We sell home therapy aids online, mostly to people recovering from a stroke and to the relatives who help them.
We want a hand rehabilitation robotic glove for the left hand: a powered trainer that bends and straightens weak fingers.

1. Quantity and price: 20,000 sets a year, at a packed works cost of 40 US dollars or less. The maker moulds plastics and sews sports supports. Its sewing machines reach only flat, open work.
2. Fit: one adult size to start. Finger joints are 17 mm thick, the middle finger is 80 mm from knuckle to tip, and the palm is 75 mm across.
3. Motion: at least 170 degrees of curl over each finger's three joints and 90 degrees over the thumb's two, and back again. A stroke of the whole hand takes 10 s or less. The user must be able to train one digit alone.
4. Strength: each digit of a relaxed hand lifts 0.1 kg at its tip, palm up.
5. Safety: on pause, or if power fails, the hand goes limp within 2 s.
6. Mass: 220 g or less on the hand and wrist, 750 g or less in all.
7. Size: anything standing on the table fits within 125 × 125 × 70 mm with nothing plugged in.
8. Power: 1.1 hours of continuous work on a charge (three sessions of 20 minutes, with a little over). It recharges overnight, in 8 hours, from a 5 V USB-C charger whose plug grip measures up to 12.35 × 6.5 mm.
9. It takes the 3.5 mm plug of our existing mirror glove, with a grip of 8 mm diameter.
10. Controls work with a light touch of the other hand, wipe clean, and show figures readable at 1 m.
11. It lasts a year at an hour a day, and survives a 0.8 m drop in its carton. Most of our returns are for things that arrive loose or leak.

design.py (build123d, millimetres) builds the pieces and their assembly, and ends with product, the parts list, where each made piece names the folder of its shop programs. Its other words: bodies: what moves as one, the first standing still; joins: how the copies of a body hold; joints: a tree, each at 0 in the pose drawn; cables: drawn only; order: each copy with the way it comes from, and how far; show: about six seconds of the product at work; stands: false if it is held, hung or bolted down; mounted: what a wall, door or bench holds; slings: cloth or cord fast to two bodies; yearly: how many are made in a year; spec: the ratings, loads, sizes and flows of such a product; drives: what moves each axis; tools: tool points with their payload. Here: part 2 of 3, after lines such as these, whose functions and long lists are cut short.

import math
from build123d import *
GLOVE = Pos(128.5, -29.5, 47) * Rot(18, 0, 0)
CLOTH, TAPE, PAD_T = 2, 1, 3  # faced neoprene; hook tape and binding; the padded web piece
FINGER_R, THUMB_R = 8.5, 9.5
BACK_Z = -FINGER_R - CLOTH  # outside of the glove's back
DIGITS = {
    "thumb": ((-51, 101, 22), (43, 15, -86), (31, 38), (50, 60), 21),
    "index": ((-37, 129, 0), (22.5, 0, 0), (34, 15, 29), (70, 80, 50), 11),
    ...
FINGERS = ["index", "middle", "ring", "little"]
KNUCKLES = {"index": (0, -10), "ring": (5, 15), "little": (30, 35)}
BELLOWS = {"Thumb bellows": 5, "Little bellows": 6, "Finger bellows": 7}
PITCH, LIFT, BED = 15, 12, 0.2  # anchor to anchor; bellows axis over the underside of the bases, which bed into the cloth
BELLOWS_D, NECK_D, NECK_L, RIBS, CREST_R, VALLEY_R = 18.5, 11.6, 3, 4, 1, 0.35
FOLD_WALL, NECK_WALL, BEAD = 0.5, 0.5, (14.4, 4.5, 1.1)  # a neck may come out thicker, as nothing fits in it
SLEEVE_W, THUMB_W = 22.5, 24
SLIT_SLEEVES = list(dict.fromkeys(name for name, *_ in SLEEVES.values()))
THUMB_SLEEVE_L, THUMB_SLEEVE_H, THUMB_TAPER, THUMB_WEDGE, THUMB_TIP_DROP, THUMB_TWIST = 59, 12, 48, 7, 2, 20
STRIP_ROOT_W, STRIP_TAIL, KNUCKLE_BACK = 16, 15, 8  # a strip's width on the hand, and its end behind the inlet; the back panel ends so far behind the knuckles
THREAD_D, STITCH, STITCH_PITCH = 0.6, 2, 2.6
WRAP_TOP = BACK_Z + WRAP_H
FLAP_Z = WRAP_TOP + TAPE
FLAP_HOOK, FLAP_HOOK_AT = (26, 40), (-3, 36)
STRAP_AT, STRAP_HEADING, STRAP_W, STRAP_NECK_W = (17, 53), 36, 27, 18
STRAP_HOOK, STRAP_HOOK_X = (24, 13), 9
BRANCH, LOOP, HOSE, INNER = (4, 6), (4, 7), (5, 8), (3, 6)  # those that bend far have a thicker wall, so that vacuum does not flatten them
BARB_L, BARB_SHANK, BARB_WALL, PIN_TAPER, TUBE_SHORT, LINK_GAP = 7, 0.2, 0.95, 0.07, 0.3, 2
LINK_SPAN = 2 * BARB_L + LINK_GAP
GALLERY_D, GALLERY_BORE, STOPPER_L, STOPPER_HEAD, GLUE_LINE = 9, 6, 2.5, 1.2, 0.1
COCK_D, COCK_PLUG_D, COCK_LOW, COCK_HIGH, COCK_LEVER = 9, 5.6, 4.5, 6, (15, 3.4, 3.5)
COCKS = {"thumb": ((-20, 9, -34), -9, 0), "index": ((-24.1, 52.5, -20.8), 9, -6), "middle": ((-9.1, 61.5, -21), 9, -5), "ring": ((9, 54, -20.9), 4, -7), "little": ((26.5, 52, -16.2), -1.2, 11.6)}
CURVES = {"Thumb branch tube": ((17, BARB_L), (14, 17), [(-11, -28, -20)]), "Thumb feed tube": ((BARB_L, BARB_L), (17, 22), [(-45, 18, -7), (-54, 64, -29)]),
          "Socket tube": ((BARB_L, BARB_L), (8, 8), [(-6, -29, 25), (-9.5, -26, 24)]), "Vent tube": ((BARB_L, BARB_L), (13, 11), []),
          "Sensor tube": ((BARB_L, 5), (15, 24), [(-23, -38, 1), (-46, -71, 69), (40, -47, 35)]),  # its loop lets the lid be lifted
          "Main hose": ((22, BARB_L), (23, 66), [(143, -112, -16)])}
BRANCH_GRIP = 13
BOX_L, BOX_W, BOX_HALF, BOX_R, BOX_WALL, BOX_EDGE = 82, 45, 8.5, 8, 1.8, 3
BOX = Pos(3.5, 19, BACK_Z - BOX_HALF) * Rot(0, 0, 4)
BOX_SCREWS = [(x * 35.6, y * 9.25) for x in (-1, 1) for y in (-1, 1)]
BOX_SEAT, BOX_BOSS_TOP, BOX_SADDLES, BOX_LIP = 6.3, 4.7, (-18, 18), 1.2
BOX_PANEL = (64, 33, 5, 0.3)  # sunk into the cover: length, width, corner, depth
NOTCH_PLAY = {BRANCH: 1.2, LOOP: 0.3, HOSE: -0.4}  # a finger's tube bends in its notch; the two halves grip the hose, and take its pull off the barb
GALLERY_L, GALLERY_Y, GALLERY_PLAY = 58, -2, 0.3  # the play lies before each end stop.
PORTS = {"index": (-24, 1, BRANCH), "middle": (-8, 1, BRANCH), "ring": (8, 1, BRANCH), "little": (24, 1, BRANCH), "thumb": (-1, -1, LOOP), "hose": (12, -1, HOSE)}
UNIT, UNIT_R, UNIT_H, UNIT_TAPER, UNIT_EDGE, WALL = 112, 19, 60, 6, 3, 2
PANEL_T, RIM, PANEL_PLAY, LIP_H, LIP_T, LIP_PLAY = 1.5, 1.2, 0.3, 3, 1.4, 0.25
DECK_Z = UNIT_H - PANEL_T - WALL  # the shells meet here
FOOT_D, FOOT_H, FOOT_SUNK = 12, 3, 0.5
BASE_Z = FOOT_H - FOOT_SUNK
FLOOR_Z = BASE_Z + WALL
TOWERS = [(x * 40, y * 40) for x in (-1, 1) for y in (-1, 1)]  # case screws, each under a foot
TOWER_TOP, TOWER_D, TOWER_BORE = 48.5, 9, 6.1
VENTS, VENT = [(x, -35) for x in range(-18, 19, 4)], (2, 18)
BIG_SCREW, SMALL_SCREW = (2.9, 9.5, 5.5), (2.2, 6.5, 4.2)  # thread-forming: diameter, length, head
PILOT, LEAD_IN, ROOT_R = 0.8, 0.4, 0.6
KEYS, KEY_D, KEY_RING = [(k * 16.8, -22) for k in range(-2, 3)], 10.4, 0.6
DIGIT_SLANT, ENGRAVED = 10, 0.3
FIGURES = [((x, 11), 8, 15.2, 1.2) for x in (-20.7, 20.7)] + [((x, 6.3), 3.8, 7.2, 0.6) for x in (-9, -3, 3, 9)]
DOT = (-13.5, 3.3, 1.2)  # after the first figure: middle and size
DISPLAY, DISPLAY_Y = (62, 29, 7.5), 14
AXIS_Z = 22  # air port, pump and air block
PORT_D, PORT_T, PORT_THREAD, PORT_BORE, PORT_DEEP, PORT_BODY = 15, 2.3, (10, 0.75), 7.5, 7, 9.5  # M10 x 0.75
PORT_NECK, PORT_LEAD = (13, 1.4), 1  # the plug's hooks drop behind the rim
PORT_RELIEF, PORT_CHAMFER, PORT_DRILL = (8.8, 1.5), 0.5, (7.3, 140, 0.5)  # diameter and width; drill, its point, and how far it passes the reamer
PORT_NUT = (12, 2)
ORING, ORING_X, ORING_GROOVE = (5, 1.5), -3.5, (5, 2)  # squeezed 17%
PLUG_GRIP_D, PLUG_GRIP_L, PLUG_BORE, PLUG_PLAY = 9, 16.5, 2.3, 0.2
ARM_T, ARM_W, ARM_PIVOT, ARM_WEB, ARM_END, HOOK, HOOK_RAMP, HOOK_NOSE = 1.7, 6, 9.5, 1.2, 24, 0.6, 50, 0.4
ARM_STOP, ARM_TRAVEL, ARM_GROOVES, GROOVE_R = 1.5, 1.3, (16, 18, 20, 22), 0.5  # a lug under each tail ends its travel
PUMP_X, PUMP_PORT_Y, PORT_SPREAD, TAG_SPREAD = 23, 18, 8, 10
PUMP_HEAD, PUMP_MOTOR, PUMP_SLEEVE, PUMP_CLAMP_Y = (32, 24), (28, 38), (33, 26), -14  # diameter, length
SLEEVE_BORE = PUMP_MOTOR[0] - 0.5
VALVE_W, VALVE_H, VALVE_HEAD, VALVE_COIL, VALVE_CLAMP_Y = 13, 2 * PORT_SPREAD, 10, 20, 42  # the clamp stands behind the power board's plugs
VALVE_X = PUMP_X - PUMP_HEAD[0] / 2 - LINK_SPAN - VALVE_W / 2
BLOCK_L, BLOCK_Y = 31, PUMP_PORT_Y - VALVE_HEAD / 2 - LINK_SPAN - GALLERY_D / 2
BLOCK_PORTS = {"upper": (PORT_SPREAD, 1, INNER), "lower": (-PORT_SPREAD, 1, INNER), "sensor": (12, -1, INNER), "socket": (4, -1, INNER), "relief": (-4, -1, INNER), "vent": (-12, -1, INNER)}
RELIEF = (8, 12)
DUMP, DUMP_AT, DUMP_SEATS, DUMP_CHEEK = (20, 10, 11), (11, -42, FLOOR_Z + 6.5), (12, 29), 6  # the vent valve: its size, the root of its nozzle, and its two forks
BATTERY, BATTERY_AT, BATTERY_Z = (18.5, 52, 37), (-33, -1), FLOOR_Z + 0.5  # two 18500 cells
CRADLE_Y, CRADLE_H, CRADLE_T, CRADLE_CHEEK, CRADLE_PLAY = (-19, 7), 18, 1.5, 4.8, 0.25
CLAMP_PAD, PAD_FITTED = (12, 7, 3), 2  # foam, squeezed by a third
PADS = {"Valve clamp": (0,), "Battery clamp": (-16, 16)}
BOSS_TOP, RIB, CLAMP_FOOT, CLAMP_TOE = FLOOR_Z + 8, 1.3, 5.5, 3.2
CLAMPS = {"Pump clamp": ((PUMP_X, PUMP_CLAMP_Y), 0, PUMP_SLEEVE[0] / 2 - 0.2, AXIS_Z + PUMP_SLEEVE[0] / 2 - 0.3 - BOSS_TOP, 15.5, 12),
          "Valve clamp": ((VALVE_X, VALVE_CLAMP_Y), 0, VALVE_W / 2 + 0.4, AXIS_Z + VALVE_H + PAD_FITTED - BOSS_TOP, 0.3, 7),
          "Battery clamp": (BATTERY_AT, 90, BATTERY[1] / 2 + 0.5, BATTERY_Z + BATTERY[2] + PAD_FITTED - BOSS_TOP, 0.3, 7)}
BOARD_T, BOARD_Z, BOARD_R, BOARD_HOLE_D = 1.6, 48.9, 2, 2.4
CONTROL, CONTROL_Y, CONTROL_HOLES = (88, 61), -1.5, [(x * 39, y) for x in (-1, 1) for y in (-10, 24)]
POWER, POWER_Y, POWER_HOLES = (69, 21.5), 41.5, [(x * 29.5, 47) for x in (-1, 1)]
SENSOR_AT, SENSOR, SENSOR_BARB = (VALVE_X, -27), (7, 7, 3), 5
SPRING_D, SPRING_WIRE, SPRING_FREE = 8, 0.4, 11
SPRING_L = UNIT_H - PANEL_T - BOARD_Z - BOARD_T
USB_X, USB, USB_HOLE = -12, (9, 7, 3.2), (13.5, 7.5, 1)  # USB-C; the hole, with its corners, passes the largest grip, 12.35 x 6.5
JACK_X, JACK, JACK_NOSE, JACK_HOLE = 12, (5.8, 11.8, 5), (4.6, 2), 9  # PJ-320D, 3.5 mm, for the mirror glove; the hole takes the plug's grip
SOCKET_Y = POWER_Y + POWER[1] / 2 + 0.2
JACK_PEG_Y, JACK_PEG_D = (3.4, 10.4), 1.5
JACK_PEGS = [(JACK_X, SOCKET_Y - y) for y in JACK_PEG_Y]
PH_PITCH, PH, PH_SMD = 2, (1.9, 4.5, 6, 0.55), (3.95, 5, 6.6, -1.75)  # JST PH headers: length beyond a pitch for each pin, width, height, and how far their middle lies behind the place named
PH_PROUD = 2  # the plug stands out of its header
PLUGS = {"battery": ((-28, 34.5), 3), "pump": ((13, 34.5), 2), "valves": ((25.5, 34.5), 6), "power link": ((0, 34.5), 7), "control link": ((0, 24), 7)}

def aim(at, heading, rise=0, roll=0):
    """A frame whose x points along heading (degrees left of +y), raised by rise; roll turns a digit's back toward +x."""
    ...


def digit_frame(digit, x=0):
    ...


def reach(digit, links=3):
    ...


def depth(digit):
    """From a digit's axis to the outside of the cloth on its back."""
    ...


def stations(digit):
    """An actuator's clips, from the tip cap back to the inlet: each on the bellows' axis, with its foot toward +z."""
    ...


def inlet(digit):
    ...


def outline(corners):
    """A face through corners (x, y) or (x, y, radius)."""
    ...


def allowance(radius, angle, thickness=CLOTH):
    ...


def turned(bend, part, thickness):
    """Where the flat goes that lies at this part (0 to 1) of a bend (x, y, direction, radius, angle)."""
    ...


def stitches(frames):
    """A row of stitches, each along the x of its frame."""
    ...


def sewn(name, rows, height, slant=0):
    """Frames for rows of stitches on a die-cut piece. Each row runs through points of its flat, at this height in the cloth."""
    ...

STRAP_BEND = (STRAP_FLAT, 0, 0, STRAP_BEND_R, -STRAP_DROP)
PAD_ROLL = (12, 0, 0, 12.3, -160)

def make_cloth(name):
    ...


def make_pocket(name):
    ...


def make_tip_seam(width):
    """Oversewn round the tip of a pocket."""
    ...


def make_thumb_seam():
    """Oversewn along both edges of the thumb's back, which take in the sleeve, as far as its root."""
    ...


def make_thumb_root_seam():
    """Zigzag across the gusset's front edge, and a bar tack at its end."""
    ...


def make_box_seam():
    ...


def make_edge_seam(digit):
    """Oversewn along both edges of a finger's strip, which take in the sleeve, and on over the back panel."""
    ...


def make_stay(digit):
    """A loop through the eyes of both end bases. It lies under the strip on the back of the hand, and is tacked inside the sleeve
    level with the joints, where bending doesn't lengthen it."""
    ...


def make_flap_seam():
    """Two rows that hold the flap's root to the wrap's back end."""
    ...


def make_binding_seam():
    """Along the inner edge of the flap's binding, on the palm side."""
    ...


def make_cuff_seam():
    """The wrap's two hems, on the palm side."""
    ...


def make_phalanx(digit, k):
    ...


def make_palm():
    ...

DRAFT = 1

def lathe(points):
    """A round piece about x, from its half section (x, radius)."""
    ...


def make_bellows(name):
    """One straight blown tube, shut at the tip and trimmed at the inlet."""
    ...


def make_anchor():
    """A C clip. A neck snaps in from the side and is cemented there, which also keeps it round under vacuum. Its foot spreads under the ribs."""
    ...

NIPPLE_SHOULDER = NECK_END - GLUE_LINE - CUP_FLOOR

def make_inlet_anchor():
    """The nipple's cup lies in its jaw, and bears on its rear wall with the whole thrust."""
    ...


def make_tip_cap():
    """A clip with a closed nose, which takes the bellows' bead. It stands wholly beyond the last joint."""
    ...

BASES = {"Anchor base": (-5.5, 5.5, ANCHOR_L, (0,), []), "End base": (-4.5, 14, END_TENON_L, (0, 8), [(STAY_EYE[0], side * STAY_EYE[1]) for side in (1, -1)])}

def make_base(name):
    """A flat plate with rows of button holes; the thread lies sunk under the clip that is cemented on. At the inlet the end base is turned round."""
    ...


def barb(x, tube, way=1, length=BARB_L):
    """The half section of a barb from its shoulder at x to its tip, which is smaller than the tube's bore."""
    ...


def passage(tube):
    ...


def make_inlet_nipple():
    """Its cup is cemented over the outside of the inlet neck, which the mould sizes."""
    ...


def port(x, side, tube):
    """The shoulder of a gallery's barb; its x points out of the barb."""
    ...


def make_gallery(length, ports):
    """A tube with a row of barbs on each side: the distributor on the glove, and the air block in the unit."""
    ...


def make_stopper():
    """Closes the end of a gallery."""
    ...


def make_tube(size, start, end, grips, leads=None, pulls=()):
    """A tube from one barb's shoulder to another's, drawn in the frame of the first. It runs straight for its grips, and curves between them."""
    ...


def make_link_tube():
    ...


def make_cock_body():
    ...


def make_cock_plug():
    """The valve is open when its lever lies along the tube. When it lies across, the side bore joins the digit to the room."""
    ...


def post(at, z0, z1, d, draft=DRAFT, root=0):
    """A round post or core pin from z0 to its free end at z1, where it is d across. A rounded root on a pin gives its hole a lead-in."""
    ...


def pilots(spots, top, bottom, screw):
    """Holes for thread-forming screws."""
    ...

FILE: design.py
def tub(length, width, radius, deep, taper, edge):
    """A block that narrows from its rim at z = 0 to a rounded floor at z = deep."""
    with BuildPart() as block:
        with BuildSketch():
            RectangleRounded(length, width, radius)
        extrude(amount=deep, taper=taper)
        fillet(block.edges().group_by(Axis.Z)[-1 if deep > 0 else 0], edge)
    return block.part


def box_ways():
    """The notches that let the tubes out."""
    return [Solid.make_cylinder(tube[1] / 2 + NOTCH_PLAY[tube], 8, Plane((x, side * (BOX_W / 2 - 5), 0), z_dir=(0, side, 0))) for x, side, tube in PORTS.values()]


def box_half(way):
    """A half of the box toward +z or -z, with the saddles and end stops that trap the distributor."""
    outside = tub(BOX_L, BOX_W, BOX_R, way * BOX_HALF, 2 * DRAFT, BOX_EDGE)
    room = tub(BOX_L - 2 * BOX_WALL, BOX_W - 2 * BOX_WALL, BOX_R - BOX_WALL, way * (BOX_HALF - BOX_WALL), 2 * DRAFT, BOX_EDGE - BOX_WALL)
    with BuildPart() as half:
        add(outside)
        add(room, mode=Mode.SUBTRACT)
        with BuildSketch(Plane.XY.offset(way * (BOX_HALF - 1))):
            with Locations([(x, GALLERY_Y) for x in BOX_SADDLES]):
                Rectangle(RIB, GALLERY_D + 5)
            with Locations([(x * (GALLERY_L / 2 + GLUE_LINE + STOPPER_HEAD + GALLERY_PLAY + RIB / 2), GALLERY_Y) for x in (-1, 1)]):
                Rectangle(RIB, GALLERY_D - 2)
        extrude(amount=-way * (BOX_HALF - 2), taper=DRAFT)
        with Locations((0, GALLERY_Y, 0)):
            Cylinder(GALLERY_D / 2, GALLERY_L, rotation=(0, 90, 0), mode=Mode.SUBTRACT)
    return half.part


def box_screw_holes():
    return [h for at in BOX_SCREWS for h in (post(at, BOX_HALF, BOX_SEAT, SMALL_SCREW[2] + 0.5), post(at, BOX_SEAT, BOX_BOSS_TOP, SMALL_SCREW[0] + 0.3))]


def make_manifold_base():
    shell, envelope = box_half(1), tub(BOX_L - 1, BOX_W - 1, BOX_R, BOX_HALF - 0.5, 2 * DRAFT, BOX_EDGE)
    with BuildPart() as base:
        add(shell)
        add([post(at, BOX_HALF - 1, BOX_BOSS_TOP, SMALL_SCREW[2] + 4) & envelope for at in BOX_SCREWS])
        add(box_screw_holes() + box_ways(), mode=Mode.SUBTRACT)
    return base.part


def make_manifold_cover():
    shell, floor = box_half(-1), BOX_WALL - BOX_HALF
    with BuildPart() as cover:
        add(shell)
        add([post(at, floor, BOX_BOSS_TOP, 2 * SMALL_SCREW[0] + 0.2, DRAFT / 2, ROOT_R) for at in BOX_SCREWS])
        with BuildSketch(Plane.XY.offset(floor - 0.5)):  # six ribs enter the base and line it up
            with Locations([(x * 16, y * (BOX_W / 2 - BOX_WALL - 1.1)) for x, y in ((-1, 1), (1, 1), (-1.5, -1), (1.5, -1))]):
                Rectangle(RIB, 2.2)
            with Locations([(x * (BOX_L / 2 - BOX_WALL - 1.1), 0) for x in (-1, 1)]):
                Rectangle(2.2, RIB)
        extrude(amount=BOX_LIP - floor + 0.5, taper=DRAFT)
        with BuildSketch(Plane.XY.offset(-BOX_HALF)):
            RectangleRounded(*BOX_PANEL[:3])
        extrude(amount=BOX_PANEL[3], taper=30, mode=Mode.SUBTRACT)
        add(pilots(BOX_SCREWS, BOX_BOSS_TOP, floor - 0.3, SMALL_SCREW) + box_ways(), mode=Mode.SUBTRACT)
    return cover.part


# ---- Pump unit
def wall_y(z):
    return UNIT / 2 - (DECK_Z - z) * math.tan(math.radians(UNIT_TAPER))


def clamp_place(name):
    return Pos(*CLAMPS[name][0], BOSS_TOP) * Rot(0, 0, CLAMPS[name][1])


CLAMP_SCREWS = [tuple((clamp_place(name) * Pos(side * (c[2] + CLAMP_FOOT), 0)).position)[:2] for name, c in CLAMPS.items() for side in (-1, 1)]


def wall_holes():
    """The air port in front, and the two sockets at the rear."""
    def through(y, x, z, section):
        return Solid.extrude(Plane((x, y * (UNIT / 2 - 8), z), x_dir=(1, 0, 0), z_dir=(0, y, 0)) * section, (0, y * 12, 0))
    def slot(w, h, r):
        return outline([(x * w / 2, y * h / 2, r) for x, y in ((-1, -1), (1, -1), (1, 1), (-1, 1))])
    return ([through(-1, 0, AXIS_Z + 0.1, Face(Wire.make_circle(PORT_THREAD[0] / 2 + 0.2)))],
            [through(1, USB_X, BOARD_Z - USB[2] / 2, slot(*USB_HOLE)), through(1, JACK_X, BOARD_Z - JACK[2] / 2, Face(Wire.make_circle(JACK_HOLE / 2)))])


def floor_holes():
    """The towers' bores and the vents, open from below."""
    seat = TOWER_TOP - WALL
    vents = [Solid.extrude(Pos(*at, BASE_Z) * outline([(x * VENT[0] / 2, y * VENT[1] / 2, 0.7) for x, y in ((-1, -1), (1, -1), (1, 1), (-1, 1))]), (0, 0, WALL)) for at in VENTS]
    return [h for at in TOWERS for h in (post(at, BASE_Z, seat, TOWER_BORE, root=LEAD_IN), post(at, seat, TOWER_TOP, BIG_SCREW[0] + 0.3))] + vents


def battery_cradles():
    """Two forks that keep the pack upright; their outer cheeks run into the wall."""
    half, inner = BATTERY[0] / 2 + CRADLE_PLAY, BATTERY_AT[0] + BATTERY[0] / 2 + CRADLE_CHEEK
    flare = half + CRADLE_H * math.tan(math.radians(DRAFT))
    slot = Plane.XZ * outline([(BATTERY_AT[0] + x, BATTERY_Z + z, *r) for x, z, *r in ((-half, 0, half - 0.5), (half, 0, half - 0.5), (flare, CRADLE_H), (-flare, CRADLE_H))])
    with BuildPart() as cradles:
        with BuildSketch(Plane.XY.offset(FLOOR_Z - 0.5)):
            with Locations([(inner, y) for y in CRADLE_Y]):
                Rectangle(UNIT / 2 + inner, CRADLE_T, align=(Align.MAX, Align.CENTER))
        extrude(amount=CRADLE_H, taper=DRAFT / 2)
        extrude(slot, UNIT / 2, both=True, mode=Mode.SUBTRACT)
    return cradles.part


def vent_valve_forks():
    """Two forks that the vent valve is pushed into; their front cheeks run into the wall."""
    half, low = DUMP[1] / 2 + GLUE_LINE, DUMP_AT[2] - DUMP[2] / 2
    flare = half + DUMP_CHEEK * math.tan(math.radians(DRAFT))
    slot = Plane.YZ * outline([(DUMP_AT[1] + y, low + z) for y, z in ((-half, 0), (half, 0), (flare, DUMP_CHEEK), (-flare, DUMP_CHEEK))])
    with BuildPart() as forks:
        with BuildSketch(Plane.XY.offset(FLOOR_Z - 0.5)):
            with Locations([(x, DUMP_AT[1] + half + WALL) for x in DUMP_SEATS]):
                Rectangle(RIB, 2 * DUMP[1], align=(Align.CENTER, Align.MAX))
        extrude(amount=DUMP_CHEEK + 1, taper=DRAFT / 2)
        extrude(slot, UNIT / 2, both=True, mode=Mode.SUBTRACT)
    return forks.part


def make_lower_shell():
    outside = Pos(0, 0, DECK_Z) * tub(UNIT, UNIT, UNIT_R, BASE_Z - DECK_Z, UNIT_TAPER, UNIT_EDGE)
    room = Pos(0, 0, DECK_Z) * tub(UNIT - 2 * WALL, UNIT - 2 * WALL, UNIT_R - WALL, FLOOR_Z - DECK_Z, UNIT_TAPER, UNIT_EDGE - WALL)
    sleeve, cradles = make_pump_room(), [cradle & Pos(0, 0, DECK_Z) * tub(UNIT - WALL, UNIT - WALL, UNIT_R, FLOOR_Z - 1 - DECK_Z, UNIT_TAPER, UNIT_EDGE - 1) for cradle in battery_cradles().solids() + vent_valve_forks().solids()]
    with BuildPart() as shell:
        add(outside)
        add(room, mode=Mode.SUBTRACT)
        # Cradles for the pump, the battery and the vent valve, and a seat for the reversing valves
        with BuildSketch(Plane.XY.offset(FLOOR_Z - 0.5)):
            with Locations([(PUMP_X, PUMP_CLAMP_Y + y) for y in (-9, 9)]):
                Rectangle(PUMP_SLEEVE[0] - 3, RIB)
        extrude(amount=BOSS_TOP - FLOOR_Z - 0.5, taper=DRAFT)
        add(sleeve, mode=Mode.SUBTRACT)
        add(cradles)
        with BuildSketch(Plane.XY.offset(FLOOR_Z)):
            with Locations([(VALVE_X, y) for y in (PUMP_PORT_Y, VALVE_CLAMP_Y)]):
                Rectangle(VALVE_W, RIB)
        extrude(amount=AXIS_Z - VALVE_H - FLOOR_Z, taper=DRAFT)
        # Bosses for the clamps; the one beside the wall is tied to it
        add([post(at, FLOOR_Z, BOSS_TOP, 2 * BIG_SCREW[0], root=ROOT_R) for at in CLAMP_SCREWS])
        with BuildSketch(Plane.XY.offset(FLOOR_Z - 0.5)):
            with Locations((CLAMP_SCREWS[1][0] + 3.2, PUMP_CLAMP_Y)):
                Rectangle(3.2, 3.2)
        extrude(amount=BOSS_TOP - FLOOR_Z + 0.5, taper=DRAFT)
        add(pilots(CLAMP_SCREWS, BOSS_TOP, FLOOR_Z - 0.4, BIG_SCREW), mode=Mode.SUBTRACT)
        add([post(at, FLOOR_Z, TOWER_TOP, TOWER_D, root=ROOT_R) for at in TOWERS])
        add([post(at, BASE_Z, FOOT_H, FOOT_D + 0.2) for at in TOWERS] + floor_holes(), mode=Mode.SUBTRACT)
        add([hole for side in wall_holes() for hole in side], mode=Mode.SUBTRACT)
    return shell.part


def deck_windows():
    with BuildPart() as windows:
        with BuildSketch(Plane.XY.offset(DECK_Z)):
            with Locations((0, DISPLAY_Y)):
                RectangleRounded(DISPLAY[0] + 1, DISPLAY[1] + 1, 1)
            with Locations(KEYS):
                Circle(SPRING_D / 2 + 0.7)
        extrude(amount=WALL, taper=-DRAFT)
    return windows.solids()


def make_upper_shell():
    windows, board = deck_windows(), BOARD_Z + BOARD_T
    with BuildPart() as shell:
        with BuildSketch(Plane.XY.offset(DECK_Z)):
            RectangleRounded(UNIT, UNIT, UNIT_R)
        extrude(amount=UNIT_H - DECK_Z, taper=DRAFT)
        fillet(shell.edges().group_by(Axis.Z)[-1], 0.5)
        with BuildSketch(Plane.XY.offset(UNIT_H - PANEL_T)):
            RectangleRounded(UNIT - 2 * RIM, UNIT - 2 * RIM, UNIT_R - RIM)
        extrude(amount=PANEL_T, taper=-DRAFT, mode=Mode.SUBTRACT)
        # A lip enters the lower shell
        lip = WALL + LIP_PLAY
        with BuildSketch(Plane.XY.offset(DECK_Z)):
            RectangleRounded(UNIT - 2 * lip, UNIT - 2 * lip, UNIT_R - lip)
        extrude(amount=-LIP_H, taper=UNIT_TAPER)
        with BuildSketch(Plane.XY.offset(DECK_Z)):
            RectangleRounded(UNIT - 2 * (lip + LIP_T), UNIT - 2 * (lip + LIP_T), UNIT_R - lip - LIP_T)
        extrude(amount=-LIP_H, taper=-DRAFT, mode=Mode.SUBTRACT)
        for spots, low, screw in ((TOWERS, TOWER_TOP, BIG_SCREW), (CONTROL_HOLES + POWER_HOLES, board, SMALL_SCREW)):
            add([post(at, DECK_Z, low, 2 * screw[0] + 0.2, root=ROOT_R) for at in spots])
            add(pilots(spots, low, DECK_Z + 0.4, screw), mode=Mode.SUBTRACT)
        add(windows, mode=Mode.SUBTRACT)
    return shell.part


PANEL, PANEL_R = UNIT - 2 * (RIM + PANEL_PLAY), UNIT_R - RIM - PANEL_PLAY


def segments():
    """The display's segments, as their two ends and their width."""
    slant = math.tan(math.radians(DIGIT_SLANT))
    for (x, y), w, h, stroke in FIGURES:
        gap = 0.7 * stroke
        bars = [((gap - w / 2, v), (w / 2 - gap, v)) for v in (-h / 2, 0, h / 2)] + [((u, low + gap), (u, low + h / 2 - gap)) for u in (-w / 2, w / 2) for low in (-h / 2, 0)]
        for bar in bars:
            yield *(Vector(x + u + slant * v, y + v) for u, v in bar), stroke
    x, y, size = DOT
    yield Vector(x - size / 2, y), Vector(x + size / 2, y), size


def make_face_panel():
    """Tinted sheet. The rings show the finger where the touch keys are; the frosted segments spread the display's light."""
    with BuildPart() as panel:
        with BuildSketch():
            RectangleRounded(PANEL, PANEL, PANEL_R)
        extrude(amount=PANEL_T)
        with BuildSketch(Plane.XY.offset(PANEL_T)):
            with Locations(KEYS):
                Circle((KEY_D + KEY_RING) / 2)
                Circle((KEY_D - KEY_RING) / 2, mode=Mode.SUBTRACT)
            for a, b, stroke in segments():
                with Locations((a + b) / 2):
                    Rectangle((b - a).length, stroke, rotation=math.degrees(math.atan2((b - a).Y, (b - a).X)))
        extrude(amount=-ENGRAVED, mode=Mode.SUBTRACT)
    return panel.part


def clamp_outline(name, grown):
    """Inside (grown = 0) of a clamp's arch, or its outside with the feet; its legs spread for draft."""
    _, _, half, high, crown, _ = CLAMPS[name]
    top, toe = half + grown - (high + grown) * math.tan(math.radians(DRAFT / 2)), half + CLAMP_FOOT + CLAMP_TOE + 1
    side = [*([(toe, 0), (toe, WALL), (half + grown, WALL, ROOT_R)] if grown else [(half, 0)]), (top, high + grown, crown + grown)]
    return Plane.XZ * outline(side + [(-x, *rest) for x, *rest in reversed(side)])


def clamp_holes(name):
    return [post((side * (CLAMPS[name][2] + CLAMP_FOOT), 0), WALL, 0, BIG_SCREW[0] + 0.3) for side in (-1, 1)]


def make_clamp(name):
    """A bridge with a screwed foot on each side."""
    _, _, half, high, _, width = CLAMPS[name]
    with BuildPart() as clamp:
        extrude(clamp_outline(name, WALL), width, both=True)
        extrude(clamp_outline(name, 0), width, both=True, mode=Mode.SUBTRACT)
        with BuildSketch():
            RectangleRounded(2 * (half + CLAMP_FOOT + CLAMP_TOE), width + 0.6, 2)
        extrude(amount=high + WALL + 1, taper=DRAFT / 2, mode=Mode.INTERSECT)
        add(clamp_holes(name), mode=Mode.SUBTRACT)
    return clamp.part


PAD_PATTERN = [(x * CLAMP_PAD[0] / 2, y * CLAMP_PAD[1] / 2, 0.5) for x, y in ((-1, -1), (1, -1), (1, 1), (-1, 1))], [], CLAMP_PAD[2]


def make_clamp_pad():
    """Self-adhesive foam under a clamp, which takes up the tolerances of what it holds."""
    with BuildPart() as pad:
        extrude(outline(PAD_PATTERN[0]), CLAMP_PAD[2], (0, 0, 1))
    return pad.part


def make_air_socket():
    """Its x points out of the front wall. The bore is reamed for the plug's O-ring."""
    body, bore, relief, drill, floor = PORT_THREAD[0] / 2, PORT_BORE / 2, PORT_RELIEF[0] / 2, PORT_DRILL[0] / 2, -PORT_DEEP - PORT_DRILL[2]
    cone = (drill - passage(INNER)) / math.tan(math.radians(PORT_DRILL[1] / 2))
    return lathe([(PORT_T, bore + PORT_LEAD), (PORT_T, PORT_D / 2 - PORT_CHAMFER), (PORT_T - PORT_CHAMFER, PORT_D / 2), (PORT_NECK[1], PORT_D / 2), (PORT_NECK[1], PORT_NECK[0] / 2),
                  (0, PORT_NECK[0] / 2), (0, relief), (-PORT_RELIEF[1], relief), (-PORT_RELIEF[1], body),
                  (PORT_CHAMFER - PORT_BODY, body), (-PORT_BODY, body - PORT_CHAMFER), *barb(-PORT_BODY, INNER, -1), (-PORT_BODY - BARB_L, passage(INNER)),
                  (floor - cone, passage(INNER)), (floor, drill), (-PORT_DEEP, drill), (-PORT_DEEP, bore), (PORT_T - PORT_LEAD, bore)])


def make_hose_plug():
    """The nose carries the O-ring, and the collar seats on the socket. Each arm is a rocker, with a hook in front and a grooved tail behind."""
    nose, tip, groove, shoulder = (PORT_BORE - PLUG_PLAY) / 2, 0.5 - PORT_DEEP, ORING_GROOVE[1] / 2, PORT_T + PLUG_GRIP_L
    inner, hook, heel, grip = (PORT_D + PLUG_PLAY) / 2, PORT_D / 2 - HOOK, PORT_NECK[1], PLUG_GRIP_D / 2
    body = lathe([(tip, PLUG_BORE / 2), (tip, nose - 0.5), (tip + 0.8, nose), (ORING_X - groove, nose), (ORING_X - groove, ORING_GROOVE[0] / 2), (ORING_X + groove, ORING_GROOVE[0] / 2), (ORING_X + groove, nose),
                  (PORT_T, nose), (PORT_T, inner - ARM_TRAVEL), (PORT_T + 1.5, inner - ARM_TRAVEL), (PORT_T + 2.5, grip), (shoulder, grip), *barb(shoulder, HOSE),
                  (shoulder + BARB_L, passage(HOSE)), (PORT_T, passage(HOSE) - 0.2), (0, PLUG_BORE / 2 - PIN_TAPER)])
    front, rear, stop = ARM_PIVOT - ARM_WEB / 2, ARM_PIVOT + ARM_WEB / 2, grip + ARM_TRAVEL
    arm = outline([(ARM_END, inner, 0.5), (ARM_END, inner + ARM_T, 0.5), (PLUG_PLAY, inner + ARM_T, 0.5), (PLUG_PLAY, hook + HOOK_NOSE), (PLUG_PLAY + HOOK_NOSE, hook),
                   (heel - (inner - hook) / math.tan(math.radians(HOOK_RAMP)), hook), (heel, inner), (front, inner, ROOT_R), (front, grip - 1.5), (rear, grip - 1.5), (rear, inner, ROOT_R),
                   (shoulder - ARM_STOP, inner), (shoulder - ARM_STOP, stop), (shoulder, stop), (shoulder, inner)])
    with BuildPart() as plug:
        add(body)
        with BuildSketch():
            add([arm, arm.mirror(Plane.XZ)])
            with Locations([(x, side * (inner + ARM_T + GROOVE_R / 3)) for x in ARM_GROOVES for side in (1, -1)]):
                Circle(GROOVE_R, mode=Mode.SUBTRACT)
        extrude(amount=ARM_W / 2, both=True, taper=DRAFT / 2)
    return plug.part


PUMP = Pos(PUMP_X, PUMP_PORT_Y, AXIS_Z)
SLEEVE_PLACE = Pos(PUMP_X, PUMP_CLAMP_Y, AXIS_Z) * Rot(0, 0, 90)


def make_pump_room():
    return SLEEVE_PLACE * Solid.make_cylinder(PUMP_SLEEVE[0] / 2, PUMP_SLEEVE[1], Plane.YZ.offset(-PUMP_SLEEVE[1] / 2))


def make_pump_sleeve():
    with BuildPart() as sleeve:
        with BuildSketch(Plane.YZ):
            Circle(PUMP_SLEEVE[0] / 2)
            Circle(SLEEVE_BORE / 2, mode=Mode.SUBTRACT)
        extrude(amount=PUMP_SLEEVE[1] / 2, both=True)
    return sleeve.part


def make_board(size, middle, holes, pegs=()):
    with BuildPart() as board:
        with BuildSketch():
            with Locations((0, middle)):
                RectangleRounded(*size, BOARD_R)
            with Locations(holes):
                Circle(BOARD_HOLE_D / 2, mode=Mode.SUBTRACT)
            for peg in pegs:
                with Locations(peg):
                    Circle(JACK_PEG_D / 2, mode=Mode.SUBTRACT)
        extrude(amount=BOARD_T)
    return board.part


def make_touch_spring():
    with BuildPart() as spring:
        with BuildSketch():
            Circle(SPRING_D / 2)
            Circle(SPRING_D / 2 - SPRING_WIRE, mode=Mode.SUBTRACT)
        extrude(amount=SPRING_L)
    return spring.part


# ---- Bought parts
def nozzle(tube=INNER, length=BARB_L):
    return lathe([(0, 0), *barb(0, tube, 1, length), (length, 0)])


def duct(*points):
    """An air way through a bought part."""
    ways = [Solid.make_cylinder(passage(INNER), (Vector(b) - Vector(a)).length, Plane(a, z_dir=Vector(b) - Vector(a))) for a, b in zip(points, points[1:])]
    return ways + [Solid.make_sphere(passage(INNER) + 0.2).moved(Pos(p)) for p in points[1:-1]]


def make_pump():
    """Along y, with delivery (upper) and suction (lower) toward -x."""
    head, motor = PUMP_HEAD[0] / 2, PUMP_HEAD[1] / 2 + PUMP_MOTOR[1]
    nozzles = [Pos(-head, 0, z) * Rot(0, 0, 180) * nozzle() for z in (-PORT_SPREAD, PORT_SPREAD)]
    with BuildPart() as pump:
        with BuildSketch(Plane.XZ):
            RectangleRounded(PUMP_HEAD[0], PUMP_HEAD[0], 5)
        extrude(amount=PUMP_HEAD[1] / 2, both=True)
        with BuildSketch(Plane.XZ):
            Circle(PUMP_MOTOR[0] / 2)
        extrude(amount=motor)
        fillet(pump.edges().group_by(Axis.Y)[0], 1)
        with BuildSketch(Plane.XZ.offset(motor)):
            Circle(5)
            with Locations((0, TAG_SPREAD), (0, -TAG_SPREAD)):
                Rectangle(2.8, 0.6)  # solder tags
        extrude(amount=3)
        add(nozzles)
        add(duct((-head - BARB_L, 0, PORT_SPREAD), (0, 0, PORT_SPREAD), (0, 0, -PORT_SPREAD), (-head - BARB_L, 0, -PORT_SPREAD)), mode=Mode.SUBTRACT)
    return pump.part


def make_solenoid_valve():
    """Common port toward +x, switched port toward -y, and the port to the room behind the coil."""
    nozzles, rear = [Pos(VALVE_W / 2, 0, 0) * nozzle(), Pos(0, -VALVE_HEAD / 2, 0) * Rot(0, 0, -90) * nozzle()], VALVE_HEAD / 2 + VALVE_COIL
    with BuildPart() as valve:
        with BuildSketch(Plane.XZ.offset(VALVE_HEAD / 2)):
            RectangleRounded(VALVE_W, VALVE_H, 1)
        extrude(amount=-VALVE_HEAD - VALVE_COIL)
        with Locations((0, VALVE_HEAD / 2 + VALVE_COIL / 2, 0)):
            Box(VALVE_W, VALVE_COIL - 3, VALVE_H - 2.5, mode=Mode.SUBTRACT)  # the coil's iron frame
            Cylinder(VALVE_W / 2 - 0.5, VALVE_COIL - 3, rotation=(90, 0, 0))
        with Locations((0, rear + 2, 0)):
            Cylinder(INNER[0] / 2, 4, rotation=(90, 0, 0))
        add(nozzles)
        add(duct((VALVE_W / 2 + BARB_L, 0, 0), (0, 0, 0), (0, -VALVE_HEAD / 2 - BARB_L, 0)) + duct((0, VALVE_HEAD / 2, 0), (0, rear + 4, 0)), mode=Mode.SUBTRACT)
    return valve.part


def make_vent_valve():
    """Its nozzle points toward -x, and the room's air passes through the coil."""
    spout = Rot(0, 0, 180) * nozzle()
    with BuildPart() as valve:
        with BuildSketch(Plane.YZ):
            RectangleRounded(*DUMP[1:], 0.8)
        extrude(amount=DUMP[0])
        with Locations((DUMP[0] / 2, 0, 0)):
            Box(DUMP[0] - 6, DUMP[1], DUMP[2] - 2, mode=Mode.SUBTRACT)  # the coil's iron frame
            Cylinder(DUMP[2] / 2 - 1.2, DUMP[0] - 6, rotation=(0, 90, 0))
        add(spout)
        add(duct((-BARB_L, 0, 0), (2, 0, 0)) + duct((3, 0, 0), (DUMP[0], 0, 0)), mode=Mode.SUBTRACT)
    return valve.part


def make_relief_valve():
    return lathe([(0, 0), (0, passage(INNER)), (BARB_L, passage(INNER)), *barb(0, INNER)[::-1], (0, RELIEF[0] / 2), (3 - RELIEF[1], RELIEF[0] / 2), (3 - RELIEF[1], RELIEF[0] / 2 - 1), (-RELIEF[1], RELIEF[0] / 2 - 1), (-RELIEF[1], 0)])


def make_pressure_sensor():
    spout = Pos(0, 0, -SENSOR[2]) * Rot(0, 90, 0) * nozzle(length=SENSOR_BARB)
    with BuildPart() as sensor:
        Box(*SENSOR, align=(Align.CENTER, Align.CENTER, Align.MAX))
        add(spout)
        add(duct((0, 0, -1.5), (0, 0, -SENSOR[2] - SENSOR_BARB)), mode=Mode.SUBTRACT)
    return sensor.part


def make_battery():
    with BuildPart() as pack:
        with BuildSketch(Plane.XZ):
            with Locations((0, BATTERY[2] / 2)):
                SlotOverall(BATTERY[2], BATTERY[0], rotation=90)
        extrude(amount=BATTERY[1] / 2, both=True)
        chamfer(pack.faces().filter_by(Plane.XZ).edges(), 0.8)
    return pack.part


def make_display():
    with BuildPart() as module:
        Box(*DISPLAY, align=(Align.CENTER, Align.CENTER, Align.MIN))
        with BuildSketch(Plane.XY.offset(DISPLAY[2])):
            for a, b, stroke in segments():
                with Locations((a + b) / 2 - Vector(0, DISPLAY_Y)):
                    Rectangle((b - a).length, stroke, rotation=math.degrees(math.atan2((b - a).Y, (b - a).X)))
        extrude(amount=-0.2, mode=Mode.SUBTRACT)
    return module.part


def make_usb_socket():
    with BuildPart() as socket:
        with BuildSketch(Plane.XZ):
            with Locations((0, -USB[2] / 2)):
                RectangleRounded(USB[0], USB[2], 1.3)
        extrude(amount=USB[1])
        with BuildSketch(Plane.XZ):
            with Locations((0, -USB[2] / 2)):
                RectangleRounded(8.34, 2.56, 1.2)  # USB-C
                Rectangle(6.7, 0.7, mode=Mode.SUBTRACT)
        extrude(amount=6.2, mode=Mode.SUBTRACT)
    return socket.part


def make_jack_socket():
    with BuildPart() as socket:
        with Locations((0, -JACK_NOSE[1], 0)):
            Box(*JACK, align=(Align.CENTER, Align.MAX, Align.MAX))
        with Locations([(0, -y, 0.5) for y in JACK_PEG_Y]):
            Cylinder(JACK_PEG_D / 2 - 0.1, 1)
        with Locations((0, 0, -JACK[2] / 2)):
            Cylinder(JACK_NOSE[0] / 2, JACK_NOSE[1], rotation=(90, 0, 0), align=(Align.CENTER, Align.CENTER, Align.MIN))
            Cylinder(1.8, JACK[1] + JACK_NOSE[1], rotation=(90, 0, 0), align=(Align.CENTER, Align.CENTER, Align.MIN), mode=Mode.SUBTRACT)
    return socket.part


def make_plug(pins, header=PH):
    """A JST PH header with its keyed plug in it."""
    beyond_pins, width, height, behind = header
    with BuildPart() as plug:
        with Locations((0, behind, 0)):
            Box(PH_PITCH * pins + beyond_pins, width, height, align=(Align.CENTER, Align.CENTER, Align.MAX))
            Box(PH_PITCH * pins + PH[0] - 0.1, PH[1], height + PH_PROUD, align=(Align.CENTER, Align.CENTER, Align.MAX))
    return plug.part


def make_screw(d, length, head):
    with BuildPart() as screw:
        with BuildSketch(Plane.XZ):
            Polygon((0, -length), (0.1 * d, -length), (d / 2, 0.8 * d - length), (d / 2, 0), (head / 2, 0), (head / 2, 0.48 * d), (0.33 * head, 0.83 * d), (0, 0.83 * d), align=None)
        revolve(axis=Axis.Z)
        with BuildSketch(Plane.XY.offset(0.83 * d)):
            Rectangle(d, 0.25 * d)
            Rectangle(0.25 * d, d)
        extrude(amount=-0.5 * d, mode=Mode.SUBTRACT)
    return screw.part


def make_panel_nut():
    with BuildPart() as nut:
        with BuildSketch():
            RegularPolygon(PORT_NUT[0] / 2, 6, major_radius=False)
            Circle(PORT_THREAD[0] / 2, mode=Mode.SUBTRACT)
        extrude(amount=PORT_NUT[1])
    return nut.part


def make_o_ring():
    with BuildPart() as ring:
        Torus(sum(ORING) / 2, ORING[1] / 2)
    return ring.part


def make_foot():
    with BuildPart() as foot:
        Cone(0.42 * FOOT_D, FOOT_D / 2, FOOT_H, align=(Align.CENTER, Align.CENTER, Align.MAX))
    return foot.part


# ---- Where the cloth lies
STRAP_PLACE = aim((*STRAP_AT, FLAP_Z + CLOTH + TAPE), STRAP_HEADING)
PAD_PLACE = STRAP_PLACE * turned(STRAP_BEND, 1, CLOTH) * Pos(74, 0, CLOTH) * Rot(0, 0, 50)
THUMB_TIP = digit_frame("thumb", reach("thumb")) * Rot(THUMB_TWIST, 0, 0) * Pos(0, 0, -THUMB_TIP_DROP) * Rot(0, THUMB_WEDGE, 0)
OVER = Rot(180, 0, 0)


def tip(digit):
    """A finger's sleeve stands on the inside of its strip."""
    return digit_frame(digit, reach(digit)) * Pos(0, 0, -FINGER_R)


def on_back(digit):
    return digit_frame(digit) * Pos(0, 0, BACK_Z)


def base_places(digit):
    """The bases under an actuator's clips."""
    *front, root = (station * Pos(0, 0, LIFT) * OVER for station in stations(digit))
    return [*front, root * Rot(0, 0, 180)]


# The gusset's flat lies on the palm side of the thumb's root
GUSSET_PLACE = digit_frame("thumb") * Rot(THUMB_TWIST, 0, 0) * Rot(0, 0, 90) * Rot(0, -90, 0) * Pos(-allowance(THUMB_R, 90), 0, -depth("thumb"))


def pad_seam():
    return stitches(sewn("Web pad", [[(2, 1), (PAD_ROLL[0], -4), (25, -9), (40, -8)]], PAD_T))


# ---- Where the air lines lie. A barb's frame has its origin on the shoulder, and its x points out of the barb.
BACKWARD, UPRIGHT = Rot(0, 0, 180), Rot(0, 90, 0)
DISTRIBUTOR = BOX * Pos(0, GALLERY_Y, 0)
BLOCK = Pos(VALVE_X, BLOCK_Y, AXIS_Z) * Rot(0, -90, 0)
SOCKET = aim((0, -wall_y(AXIS_Z), AXIS_Z), 180, -UNIT_TAPER)
SENSOR_PLACE = Pos(*SENSOR_AT, BOARD_Z)


def cock(digit):
    return aim(*COCKS[digit])


def tube_ends(name):
    """The size of a bent tube and its two barbs; those of the glove are in its frame."""
    digit, kind = name.lower().split()[:2]
    if kind == "feed":
        return PORTS[digit][2], inlet(digit) * Pos(NIPPLE_SHOULDER, 0, 0) * BACKWARD, cock(digit) * Pos(COCK_D / 2, 0, 0)
    if kind == "branch":
        return PORTS[digit][2], DISTRIBUTOR * port(*PORTS[digit]), cock(digit) * BACKWARD * Pos(COCK_D / 2, 0, 0)
    return {"Main hose": (HOSE, GLOVE * DISTRIBUTOR * port(*PORTS["hose"]), SOCKET * Pos(PORT_T + PLUG_GRIP_L, 0, 0)),
            "Socket tube": (INNER, BLOCK * port(*BLOCK_PORTS["socket"]), SOCKET * Pos(-PORT_BODY, 0, 0) * BACKWARD),
            "Vent tube": (INNER, BLOCK * port(*BLOCK_PORTS["vent"]), Pos(DUMP_AT) * BACKWARD),
            "Sensor tube": (INNER, BLOCK * port(*BLOCK_PORTS["sensor"]), SENSOR_PLACE * Pos(0, 0, -SENSOR[2]) * UPRIGHT)}[name]

def laid(name):
    curve = CURVES.get(name, [(BRANCH_GRIP if "branch" in name else BARB_L, BARB_L)])
    return tube_ends(name)[1] * make_tube(*tube_ends(name), *curve)


def finger_bone(digit, k):
    return GLOVE * digit_frame(digit, reach(digit, k)) * make_phalanx(digit, k)


if __name__ == "__main__":
    anchor, inlet_anchor, cap, nipple = make_anchor(), make_inlet_anchor(), make_tip_cap(), make_inlet_nipple()
    anchor_base, end_base, bellows, sleeve = make_base("Anchor base"), make_base("End base"), make_bellows("Finger bellows"), make_pocket("Finger sleeve")
    cock_body, cock_plug, stopper, link, valve, spring = make_cock_body(), make_cock_plug(), make_stopper(), make_link_tube(), make_solenoid_valve(), make_touch_spring()
    big_screw, small_screw, foot, pad, tip_seam = make_screw(*BIG_SCREW), make_screw(*SMALL_SCREW), make_foot(), make_clamp_pad(), make_tip_seam(SLEEVE_W)
    assembly = Compound(children=[
        make_lower_shell(),  # Lower shell-1
        make_upper_shell(),  # Upper shell-1
        Pos(0, 0, UNIT_H - PANEL_T) * make_face_panel(),  # Face panel-1
        *[Pos(*at, FOOT_H) * foot for at in TOWERS],  # Foot
        *[Pos(*at, TOWER_TOP - WALL) * OVER * big_screw for at in TOWERS],  # Case screw
        SOCKET * make_air_socket(),  # Air socket-1
        SOCKET * Pos(-WALL * math.cos(math.radians(UNIT_TAPER)) - PORT_NUT[1], 0, 0) * UPRIGHT * make_panel_nut(),  # Socket nut-1
        PUMP * make_pump(),  # Pump-1
        SLEEVE_PLACE * make_pump_sleeve(),  # Pump sleeve-1
        Pos(VALVE_X, PUMP_PORT_Y, AXIS_Z + PORT_SPREAD) * valve,  # Delivery valve-1
        Pos(VALVE_X, PUMP_PORT_Y, AXIS_Z - PORT_SPREAD) * valve,  # Suction valve-1
        BLOCK * make_gallery(BLOCK_L, BLOCK_PORTS),  # Air block-1
        BLOCK * port(*BLOCK_PORTS["relief"]) * Pos(LINK_SPAN, 0, 0) * BACKWARD * make_relief_valve(),  # Relief valve-1
        *[place * link for place in [Pos(VALVE_X + VALVE_W / 2, PUMP_PORT_Y, AXIS_Z + z) for z in (PORT_SPREAD, -PORT_SPREAD)] + [BLOCK * port(*BLOCK_PORTS[p]) for p in ("upper", "lower", "relief")]],  # Link tube
        Pos(DUMP_AT) * make_vent_valve(),  # Vent valve-1
        laid("Vent tube"),  # Vent tube-1
        laid("Socket tube"),  # Socket tube-1
        laid("Sensor tube"),  # Sensor tube-1
        Pos(*BATTERY_AT, BATTERY_Z) * make_battery(),  # Battery-1
        clamp_place("Pump clamp") * make_clamp("Pump clamp"),  # Pump clamp-1
        clamp_place("Valve clamp") * make_clamp("Valve clamp"),  # Valve clamp-1
        clamp_place("Battery clamp") * make_clamp("Battery clamp"),  # Battery clamp-1
        *[clamp_place(name) * Pos(x, 0, CLAMPS[name][3] - CLAMP_PAD[2]) * pad for name in PADS for x in PADS[name]],  # Clamp pad
        *[Pos(*at, BOSS_TOP + WALL) * big_screw for at in CLAMP_SCREWS],  # Clamp screw
        Pos(0, 0, BOARD_Z) * make_board(CONTROL, CONTROL_Y, CONTROL_HOLES),  # Control board-1
        Pos(0, 0, BOARD_Z) * make_board(POWER, POWER_Y, POWER_HOLES, JACK_PEGS),  # Power board-1
        *[Pos(*at, BOARD_Z) * OVER * small_screw for at in CONTROL_HOLES + POWER_HOLES],  # Board screw
        Pos(0, DISPLAY_Y, BOARD_Z + BOARD_T) * make_display(),  # Display-1
        *[Pos(*at, BOARD_Z + BOARD_T) * spring for at in KEYS],  # Touch spring
        SENSOR_PLACE * make_pressure_sensor(),  # Pressure sensor-1
        Pos(USB_X, SOCKET_Y, BOARD_Z) * make_usb_socket(),  # Charging socket-1
        Pos(JACK_X, SOCKET_Y, BOARD_Z) * make_jack_socket(),  # Mirror socket-1
        Pos(*PLUGS["battery"][0], BOARD_Z) * make_plug(3),  # Battery plug-1
        Pos(*PLUGS["pump"][0], BOARD_Z) * make_plug(2),  # Load plug-1
        Pos(*PLUGS["valves"][0], BOARD_Z) * make_plug(6),  # Valve plug-1
        Pos(*PLUGS["power link"][0], BOARD_Z) * make_plug(7),  # Power link plug-1
        Pos(*PLUGS["control link"][0], BOARD_Z) * make_plug(7, PH_SMD),  # Control link plug-1
        SOCKET * make_hose_plug(),  # Hose plug-1
        SOCKET * Pos(ORING_X, 0, 0) * UPRIGHT * make_o_ring(),  # Plug seal-1
        laid("Main hose"),  # Main hose-1
        GLOVE * BOX * make_manifold_base(),  # Manifold base-1
        GLOVE * BOX * make_manifold_cover(),  # Manifold cover-1
        *[GLOVE * BOX * Pos(*at, BOX_SEAT) * small_screw for at in BOX_SCREWS],  # Manifold screw
        GLOVE * DISTRIBUTOR * make_gallery(GALLERY_L, PORTS),  # Distributor-1
        *[place * Rot(0, 0, turn) * Pos(length / 2 + GLUE_LINE, 0, 0) * UPRIGHT * stopper for place, length in ((BLOCK, BLOCK_L), (GLOVE * DISTRIBUTOR, GALLERY_L)) for turn in (0, 180)],  # Stopper
        *[GLOVE * cock(d) * cock_body for d in DIGITS],  # Hand valve body
        *[GLOVE * cock(d) * cock_plug for d in DIGITS],  # Hand valve plug
        GLOVE * laid("Thumb branch tube"),  # Thumb branch tube-1
        GLOVE * laid("Index branch tube"),  # Index branch tube-1
        GLOVE * laid("Middle branch tube"),  # Middle branch tube-1
        GLOVE * laid("Ring branch tube"),  # Ring branch tube-1
        GLOVE * laid("Little branch tube"),  # Little branch tube-1
        GLOVE * laid("Thumb feed tube"),  # Thumb feed tube-1
        GLOVE * laid("Index feed tube"),  # Index feed tube-1
        GLOVE * laid("Middle feed tube"),  # Middle feed tube-1
        GLOVE * laid("Ring feed tube"),  # Ring feed tube-1
        GLOVE * laid("Little feed tube"),  # Little feed tube-1
        *[GLOVE * inlet(d) * nipple for d in DIGITS],  # Inlet nipple
        GLOVE * inlet("thumb") * make_bellows("Thumb bellows"),  # Thumb bellows-1
        *[GLOVE * inlet(d) * bellows for d in ("index", "middle", "ring")],  # Finger bellows
        GLOVE * inlet("little") * make_bellows("Little bellows"),  # Little bellows-1
        *[GLOVE * place * anchor for d in DIGITS for place in stations(d)[1:-1]],  # Anchor
        *[GLOVE * inlet(d) * inlet_anchor for d in DIGITS],  # Inlet anchor
        *[GLOVE * stations(d)[0] * cap for d in DIGITS],  # Tip cap
        *[GLOVE * place * anchor_base for d in DIGITS for place in base_places(d)[1:-1]],  # Anchor base
        *[GLOVE * base_places(d)[k] * end_base for d in DIGITS for k in (0, -1)],  # End base
        GLOVE * digit_frame("thumb") * make_stay("thumb"),  # Thumb stay-1
        GLOVE * digit_frame("index") * make_stay("index"),  # Index stay-1
        GLOVE * digit_frame("middle") * make_stay("middle"),  # Middle stay-1
        GLOVE * digit_frame("ring") * make_stay("ring"),  # Ring stay-1
        GLOVE * digit_frame("little") * make_stay("little"),  # Little stay-1
        GLOVE * Pos(0, 0, BACK_Z) * make_cloth("Wrist wrap"),  # Wrist wrap-1
        GLOVE * Pos(0, 0, BACK_Z + CLOTH) * make_cloth("Back panel"),  # Back panel-1
        GLOVE * Pos(0, 0, FLAP_Z) * make_cloth("Wrap flap"),  # Wrap flap-1
        GLOVE * Pos(0, 0, FLAP_Z + CLOTH) * make_cloth("Flap binding"),  # Flap binding-1
        GLOVE * Pos(0, 0, FLAP_Z + CLOTH) * make_binding_seam(),  # Binding seam-1
        GLOVE * Pos(0, 0, FLAP_Z) * make_flap_seam(),  # Flap seam-1
        GLOVE * Pos(0, 0, BACK_Z) * make_cuff_seam(),  # Cuff seam-1
        GLOVE * Pos(*FLAP_HOOK_AT, WRAP_TOP) * make_cloth("Flap hook patch"),  # Flap hook patch-1
        GLOVE * STRAP_PLACE * make_cloth("Palm strap"),  # Palm strap-1
        GLOVE * STRAP_PLACE * Pos(STRAP_HOOK_X, 0, -TAPE) * make_cloth("Strap hook patch"),  # Strap hook patch-1
        GLOVE * STRAP_PLACE * Pos(STRAP_HOOK_X, 0, CLOTH) * make_box_seam(),  # Box seam-1
        GLOVE * PAD_PLACE * make_cloth("Web pad"),  # Web pad-1
        GLOVE * PAD_PLACE * pad_seam(),  # Pad seam-1
        GLOVE * GUSSET_PLACE * make_cloth("Thumb gusset"),  # Thumb gusset-1
        GLOVE * GUSSET_PLACE * make_thumb_root_seam(),  # Thumb root seam-1
        GLOVE * on_back("index") * make_cloth("Index strip"),  # Index strip-1
        GLOVE * on_back("middle") * make_cloth("Middle strip"),  # Middle strip-1
        GLOVE * on_back("ring") * make_cloth("Ring strip"),  # Ring strip-1
        GLOVE * on_back("little") * make_cloth("Little strip"),  # Little strip-1
        GLOVE * on_back("index") * make_edge_seam("index"),  # Index edge seam-1
        GLOVE * on_back("middle") * make_edge_seam("middle"),  # Middle edge seam-1
        GLOVE * on_back("ring") * make_edge_seam("ring"),  # Ring edge seam-1
        GLOVE * on_back("little") * make_edge_seam("little"),  # Little edge seam-1
        *[GLOVE * tip(d) * Pos(0, 0, -THREAD_D / 2) * tip_seam for d in FINGERS],  # Tip seam
        GLOVE * THUMB_TIP * OVER * make_pocket("Thumb back"),  # Thumb back-1
        GLOVE * THUMB_TIP * make_pocket("Thumb sleeve"),  # Thumb sleeve-1
        GLOVE * THUMB_TIP * make_thumb_seam(),  # Thumb seam-1
        GLOVE * THUMB_TIP * make_tip_seam(THUMB_W),  # Thumb tip seam-1
        *[GLOVE * tip(d) * sleeve for d in ("index", "ring")],  # Finger sleeve
        GLOVE * tip("middle") * make_pocket("Long sleeve"),  # Long sleeve-1
        GLOVE * tip("little") * make_pocket("Short sleeve"),  # Short sleeve-1
        GLOVE * make_palm(),  # Hand palm-1
        finger_bone("thumb", 0),  # Hand thumb proximal-1
        finger_bone("thumb", 1),  # Hand thumb distal-1
        finger_bone("index", 0),  # Hand index proximal-1
        finger_bone("index", 1),  # Hand index medial-1
        finger_bone("index", 2),  # Hand index distal-1
        finger_bone("middle", 0),  # Hand middle proximal-1
        finger_bone("middle", 1),  # Hand middle medial-1
        finger_bone("middle", 2),  # Hand middle distal-1
        finger_bone("ring", 0),  # Hand ring proximal-1
        finger_bone("ring", 1),  # Hand ring medial-1
        finger_bone("ring", 2),  # Hand ring distal-1
        finger_bone("little", 0),  # Hand little proximal-1
        finger_bone("little", 1),  # Hand little medial-1
        finger_bone("little", 2),  # Hand little distal-1
    ])


# ---- The product
def made(name, material, finish, **more):
    return {name: {"folder": name.lower().replace(" ", "_"), "material": material, "finish": finish, **more}}


def bought(name, what, material, finish, **more):
    return {name: {"bought": what, "material": material, "finish": finish, **more}}


def copies(name, count, first=1):
    return [f"{name}-{k}" for k in range(first, first + count)]


def put(names, way=None, travel=30, **more):
    return {"put": [names] if isinstance(names, str) else names, **({"from": list(way), "travel": travel} if way else {}), **more}


def point(place):
    return list((GLOVE * place).position)


def way(place, *direction):
    return list((GLOVE * place * Pos(*direction)).position - (GLOVE * place).position)


ORANGE, BLACK, THREAD, WHITE, SKIN = "#e8861c fabric", "#141418 fabric", "#a8481a fabric", "#eeeeea plastic", "#d9a692 plastic"
BONES = {2: ["proximal", "distal"], 3: ["proximal", "medial", "distal"]}
JOINTS = {2: ["mcp", "ip"], 3: ["mcp", "pip", "dip"]}
# For each digit its bellows, the one piece of cloth on its back, its sleeve, and the seam round both: along the edges, and round the tip
COPIES = {"thumb": ("Thumb bellows-1", "Thumb back-1", "Thumb sleeve-1", "Thumb seam-1", "Thumb tip seam-1"),
          "index": ("Finger bellows-1", "Index strip-1", "Finger sleeve-1", "Index edge seam-1", "Tip seam-1"),
          "middle": ("Finger bellows-2", "Middle strip-1", "Long sleeve-1", "Middle edge seam-1", "Tip seam-2"),
          "ring": ("Finger bellows-3", "Ring strip-1", "Finger sleeve-2", "Ring edge seam-1", "Tip seam-3"),
          "little": ("Little bellows-1", "Little strip-1", "Short sleeve-1", "Little edge seam-1", "Tip seam-4")}
# The stay holds the two ends of an actuator together, and the cloth between the clips stretches, so all its sections share the stroke.
# The folds are deep enough to stay ribbed on the outside of a bent joint, so that a section keeps its round under the pump's full vacuum
# even while the wearer holds a fist.
PRESSURE, WORKING, STROKE_S = 0.09, 0.08, 2  # N/mm2 at the relief valve and in steady use; seconds for a stroke
PISTON = math.pi * ((BELLOWS_D + NECK_D - FOLD_WALL) / 2) ** 2 / 4  # 172 mm2: 15 N at the most, and 10 N of pull at -60 kPa
SECTION_RATE, SECTION_TAUT = 0.33, 8.1  # a section that gains g mm takes SECTION_RATE * g + (g / SECTION_TAUT) ** 4 newtons of the thrust
CLOTH_MODULUS, WRIST_GIVE = 0.2, 40  # N/mm2 of stretch neoprene, and the length of it between the manifold and an inlet


def torques(digit):
    """N m at the knuckle: in a grip at working pressure, after what the stretch of folds and cloth takes; and at the relief valve's
    pressure on a stiff, straight digit, where the stay is drawn straight along the inside of the cloth.
    In the last quarter of the curl the folds also resist being bent, and a tight fist keeps about half of the grip's torque.
    A skew knuckle gets only a share of the actuator's couple, and bends it by the same share of its angle."""
    share, (knuckle, *outer) = math.prod(math.cos(math.radians(a)) for a in KNUCKLES.get(digit, ())), map(math.radians, DIGITS[digit][3])
    knuckle *= share
    lever, cloth, sections = depth(digit) + LIFT - BED, depth(digit) - CLOTH / 2, len(stations(digit)) - 1
    stay = 0 if digit == "thumb" else FINGER_R * reach(digit, 1) / (reach(digit, 1) + KNUCKLE_BACK)  # over the knuckle's axis
    gain = ((lever - stay) * knuckle + lever * sum(outer)) / sections
    thrust = WORKING * PISTON - SECTION_RATE * gain - (gain / SECTION_TAUT) ** 4
    stiffness = CLOTH_MODULUS * CLOTH * SLEEVE_W
    between_clips, behind_inlet = stiffness * ((cloth - stay) * knuckle + cloth * sum(outer)) / (sections * PITCH), stiffness * stay * knuckle / WRIST_GIVE
    curled, straight = thrust * (lever - stay) - between_clips * (cloth - stay) - behind_inlet * stay, PISTON * (LIFT - BED + CLOTH)
    return share * min(curled, WORKING * straight) / 1000, share * PRESSURE * straight / 1000


pieces = {}
for name in ("Lower shell", "Upper shell"):
    pieces |= made(name, "PC-ABS", "#d4d4d0 plastic" if name == "Lower shell" else WHITE)
for name in ("Manifold base", "Manifold cover", "Distributor", "Air block", "Stopper", *CLAMPS):
    pieces |= made(name, "ABS", WHITE)
for name in ("Anchor", "Inlet anchor", "Tip cap", "Inlet nipple", *BASES):
    pieces |= made(name, "ABS", "#17181c plastic")
for name in BELLOWS:  # soft PVC, Shore 90 A, 21 N/mm2, is the elastomer that can be blown here
    pieces |= made(name, "PVC", "#1b1c20 rubber", flexible=True)
for name in (f"{d.title()} stay" for d in DIGITS):
    pieces |= bought(name, "braided polyester cord, 1 mm, 250 N", "fabric", BLACK)
for name in ("Wrist wrap", "Back panel", "Wrap flap", "Flap hook patch", "Strap hook patch", "Thumb gusset", "Little strip"):
    pieces |= made(name, "fabric", BLACK)
for name in ("Palm strap", "Web pad", "Thumb sleeve", "Thumb back", *SLIT_SLEEVES):
    pieces |= made(name, "fabric", ORANGE)
for name in ("Index strip", "Middle strip", "Ring strip"):
    pieces |= made(name, "fabric", ORANGE, inside=BLACK)
for name in ("Box seam", "Pad seam", "Thumb root seam", "Thumb seam", "Thumb tip seam", "Tip seam", *(f"{d.title()} edge seam" for d in FINGERS)):
    pieces |= bought(name, "polyester sewing thread", "fabric", THREAD)
for name in ("Binding seam", "Flap seam", "Cuff seam"):
    pieces |= bought(name, "polyester sewing thread", "fabric", "#3a3c44 fabric")
for name, (bore, outside) in ((f"{d.title()} {kind} tube", PORTS[d][2]) for d in DIGITS for kind in ("branch", "feed")):
    pieces |= bought(name, f"rubber tube {bore} x {outside}", "rubber EPDM", "black rubber", tube=outside)
for name in ("Link tube", "Socket tube", "Sensor tube", "Vent tube"):
    pieces |= bought(name, "silicone tube 3 x 6", "silicone", "#e4e2da rubber", tube=INNER[1])
# The glove has no hinges of its own. The wearer's hand is drawn as a light jointed form; it is no part of what is sold
for name in ("Hand palm", *(f"Hand {d} {b}" for d in DIGITS for b in BONES[len(DIGITS[d][2])])):
    pieces |= bought(name, "jointed left hand form, standing for the wearer's hand", "foam", SKIN, prop=True)
pieces |= {
    **made("Flap binding", "fabric", "#22242e fabric"),
    **made("Face panel", "acrylic", "#0b1113 tinted gloss plastic"),
    **made("Air socket", "brass C360", "nickel", threads=[{"male": True, "d": PORT_THREAD[0], "pitch": PORT_THREAD[1], "from": [-PORT_RELIEF[1], 0, 0], "to": [-PORT_BODY, 0, 0]}]),
    **made("Hose plug", "acetal (POM)", "#5a5c5e plastic"),
    **made("Pump sleeve", "rubber EPDM", "black rubber"),
    **made("Clamp pad", "foam", "#2a2a2c foam"),
    **made("Touch spring", "spring steel", "tin"),
    **made("Control board", "FR4", "green"),
    **made("Power board", "FR4", "green"),
    **bought("Pump", "diaphragm air pump with brushed motor, 7.4 V 5 W, 6 L/min, +100 and -60 kPa", "steel", "zinc steel", grams=140),
    **bought("Delivery valve", "miniature 3/2 solenoid air valve, 7.4 V 1.2 W, normally closed", "steel", "zinc steel", grams=16),
    **bought("Suction valve", "miniature 3/2 solenoid air valve, 7.4 V 1.2 W, normally open", "steel", "zinc steel", grams=16),
    **bought("Vent valve", "miniature 2/2 solenoid air valve, 7.4 V 0.6 W, normally open, 1.2 mm seat", "steel", "zinc steel", grams=9),
    **bought("Relief valve", "miniature air relief valve, 90 kPa", "acetal (POM)", "blue plastic", grams=1),
    **bought("Battery", "lithium-ion battery pack 2S 18500, 7.4 V 1600 mAh, with protection board and thermistor", "steel", "blue plastic", grams=72),
    **bought("Display", "LED display module, six digits, 5 V", "PC", "black plastic", grams=11),
    **bought("Pressure sensor", "air pressure sensor, -100 to 200 kPa, 5 V, analogue", "PA6", "black plastic", grams=0.4),
    **bought("Charging socket", "USB-C socket for boards, 5 V 3 A", "stainless steel 304", "stainless steel", grams=0.6),
    **bought("Mirror socket", "PJ-320D audio jack socket, 3.5 mm, surface mount", "PA6", "black plastic", grams=0.6),
    **bought("Battery plug", "JST PH header and plug, 3 pins, 2 A", "PA6", WHITE, grams=0.3),
    **bought("Load plug", "JST PH header and plug, 2 pins, 2 A", "PA6", WHITE, grams=0.2),
    **bought("Valve plug", "JST PH header and plug, 6 pins, 2 A", "PA6", WHITE, grams=0.5),
    **bought("Power link plug", "JST PH header and plug, 7 pins, 2 A", "PA6", WHITE, grams=0.6),
    **bought("Control link plug", "JST PH surface-mount header and plug, 7 pins, 2 A", "PA6", WHITE, grams=0.8),
    **bought("Main hose", "rubber air hose 5 x 8", "rubber EPDM", "black rubber", tube=HOSE[1]),
    **bought("Hand valve body", "plastic three-way stopcock with barbs for 4 mm tube, side port open to the room, quarter turn", "PP", WHITE),
    **bought("Hand valve plug", "plastic three-way stopcock with barbs for 4 mm tube, side port open to the room, quarter turn", "acetal (POM)", WHITE),
    **bought("Socket nut", "thin panel nut M10x0.75, hexagon 12, 2 thick, brass", "brass C360", "nickel", threads=[{"male": False, "d": PORT_THREAD[0], "pitch": PORT_THREAD[1], "from": [0, 0, 0], "to": [0, 0, PORT_NUT[1]]}]),
    "Plug seal": {"bought": "ORING 5x1.5"},
    "Foot": {"bought": "FOOT 12x3"},
    "Case screw": {"bought": "TAPPING 2.9x9.5"},
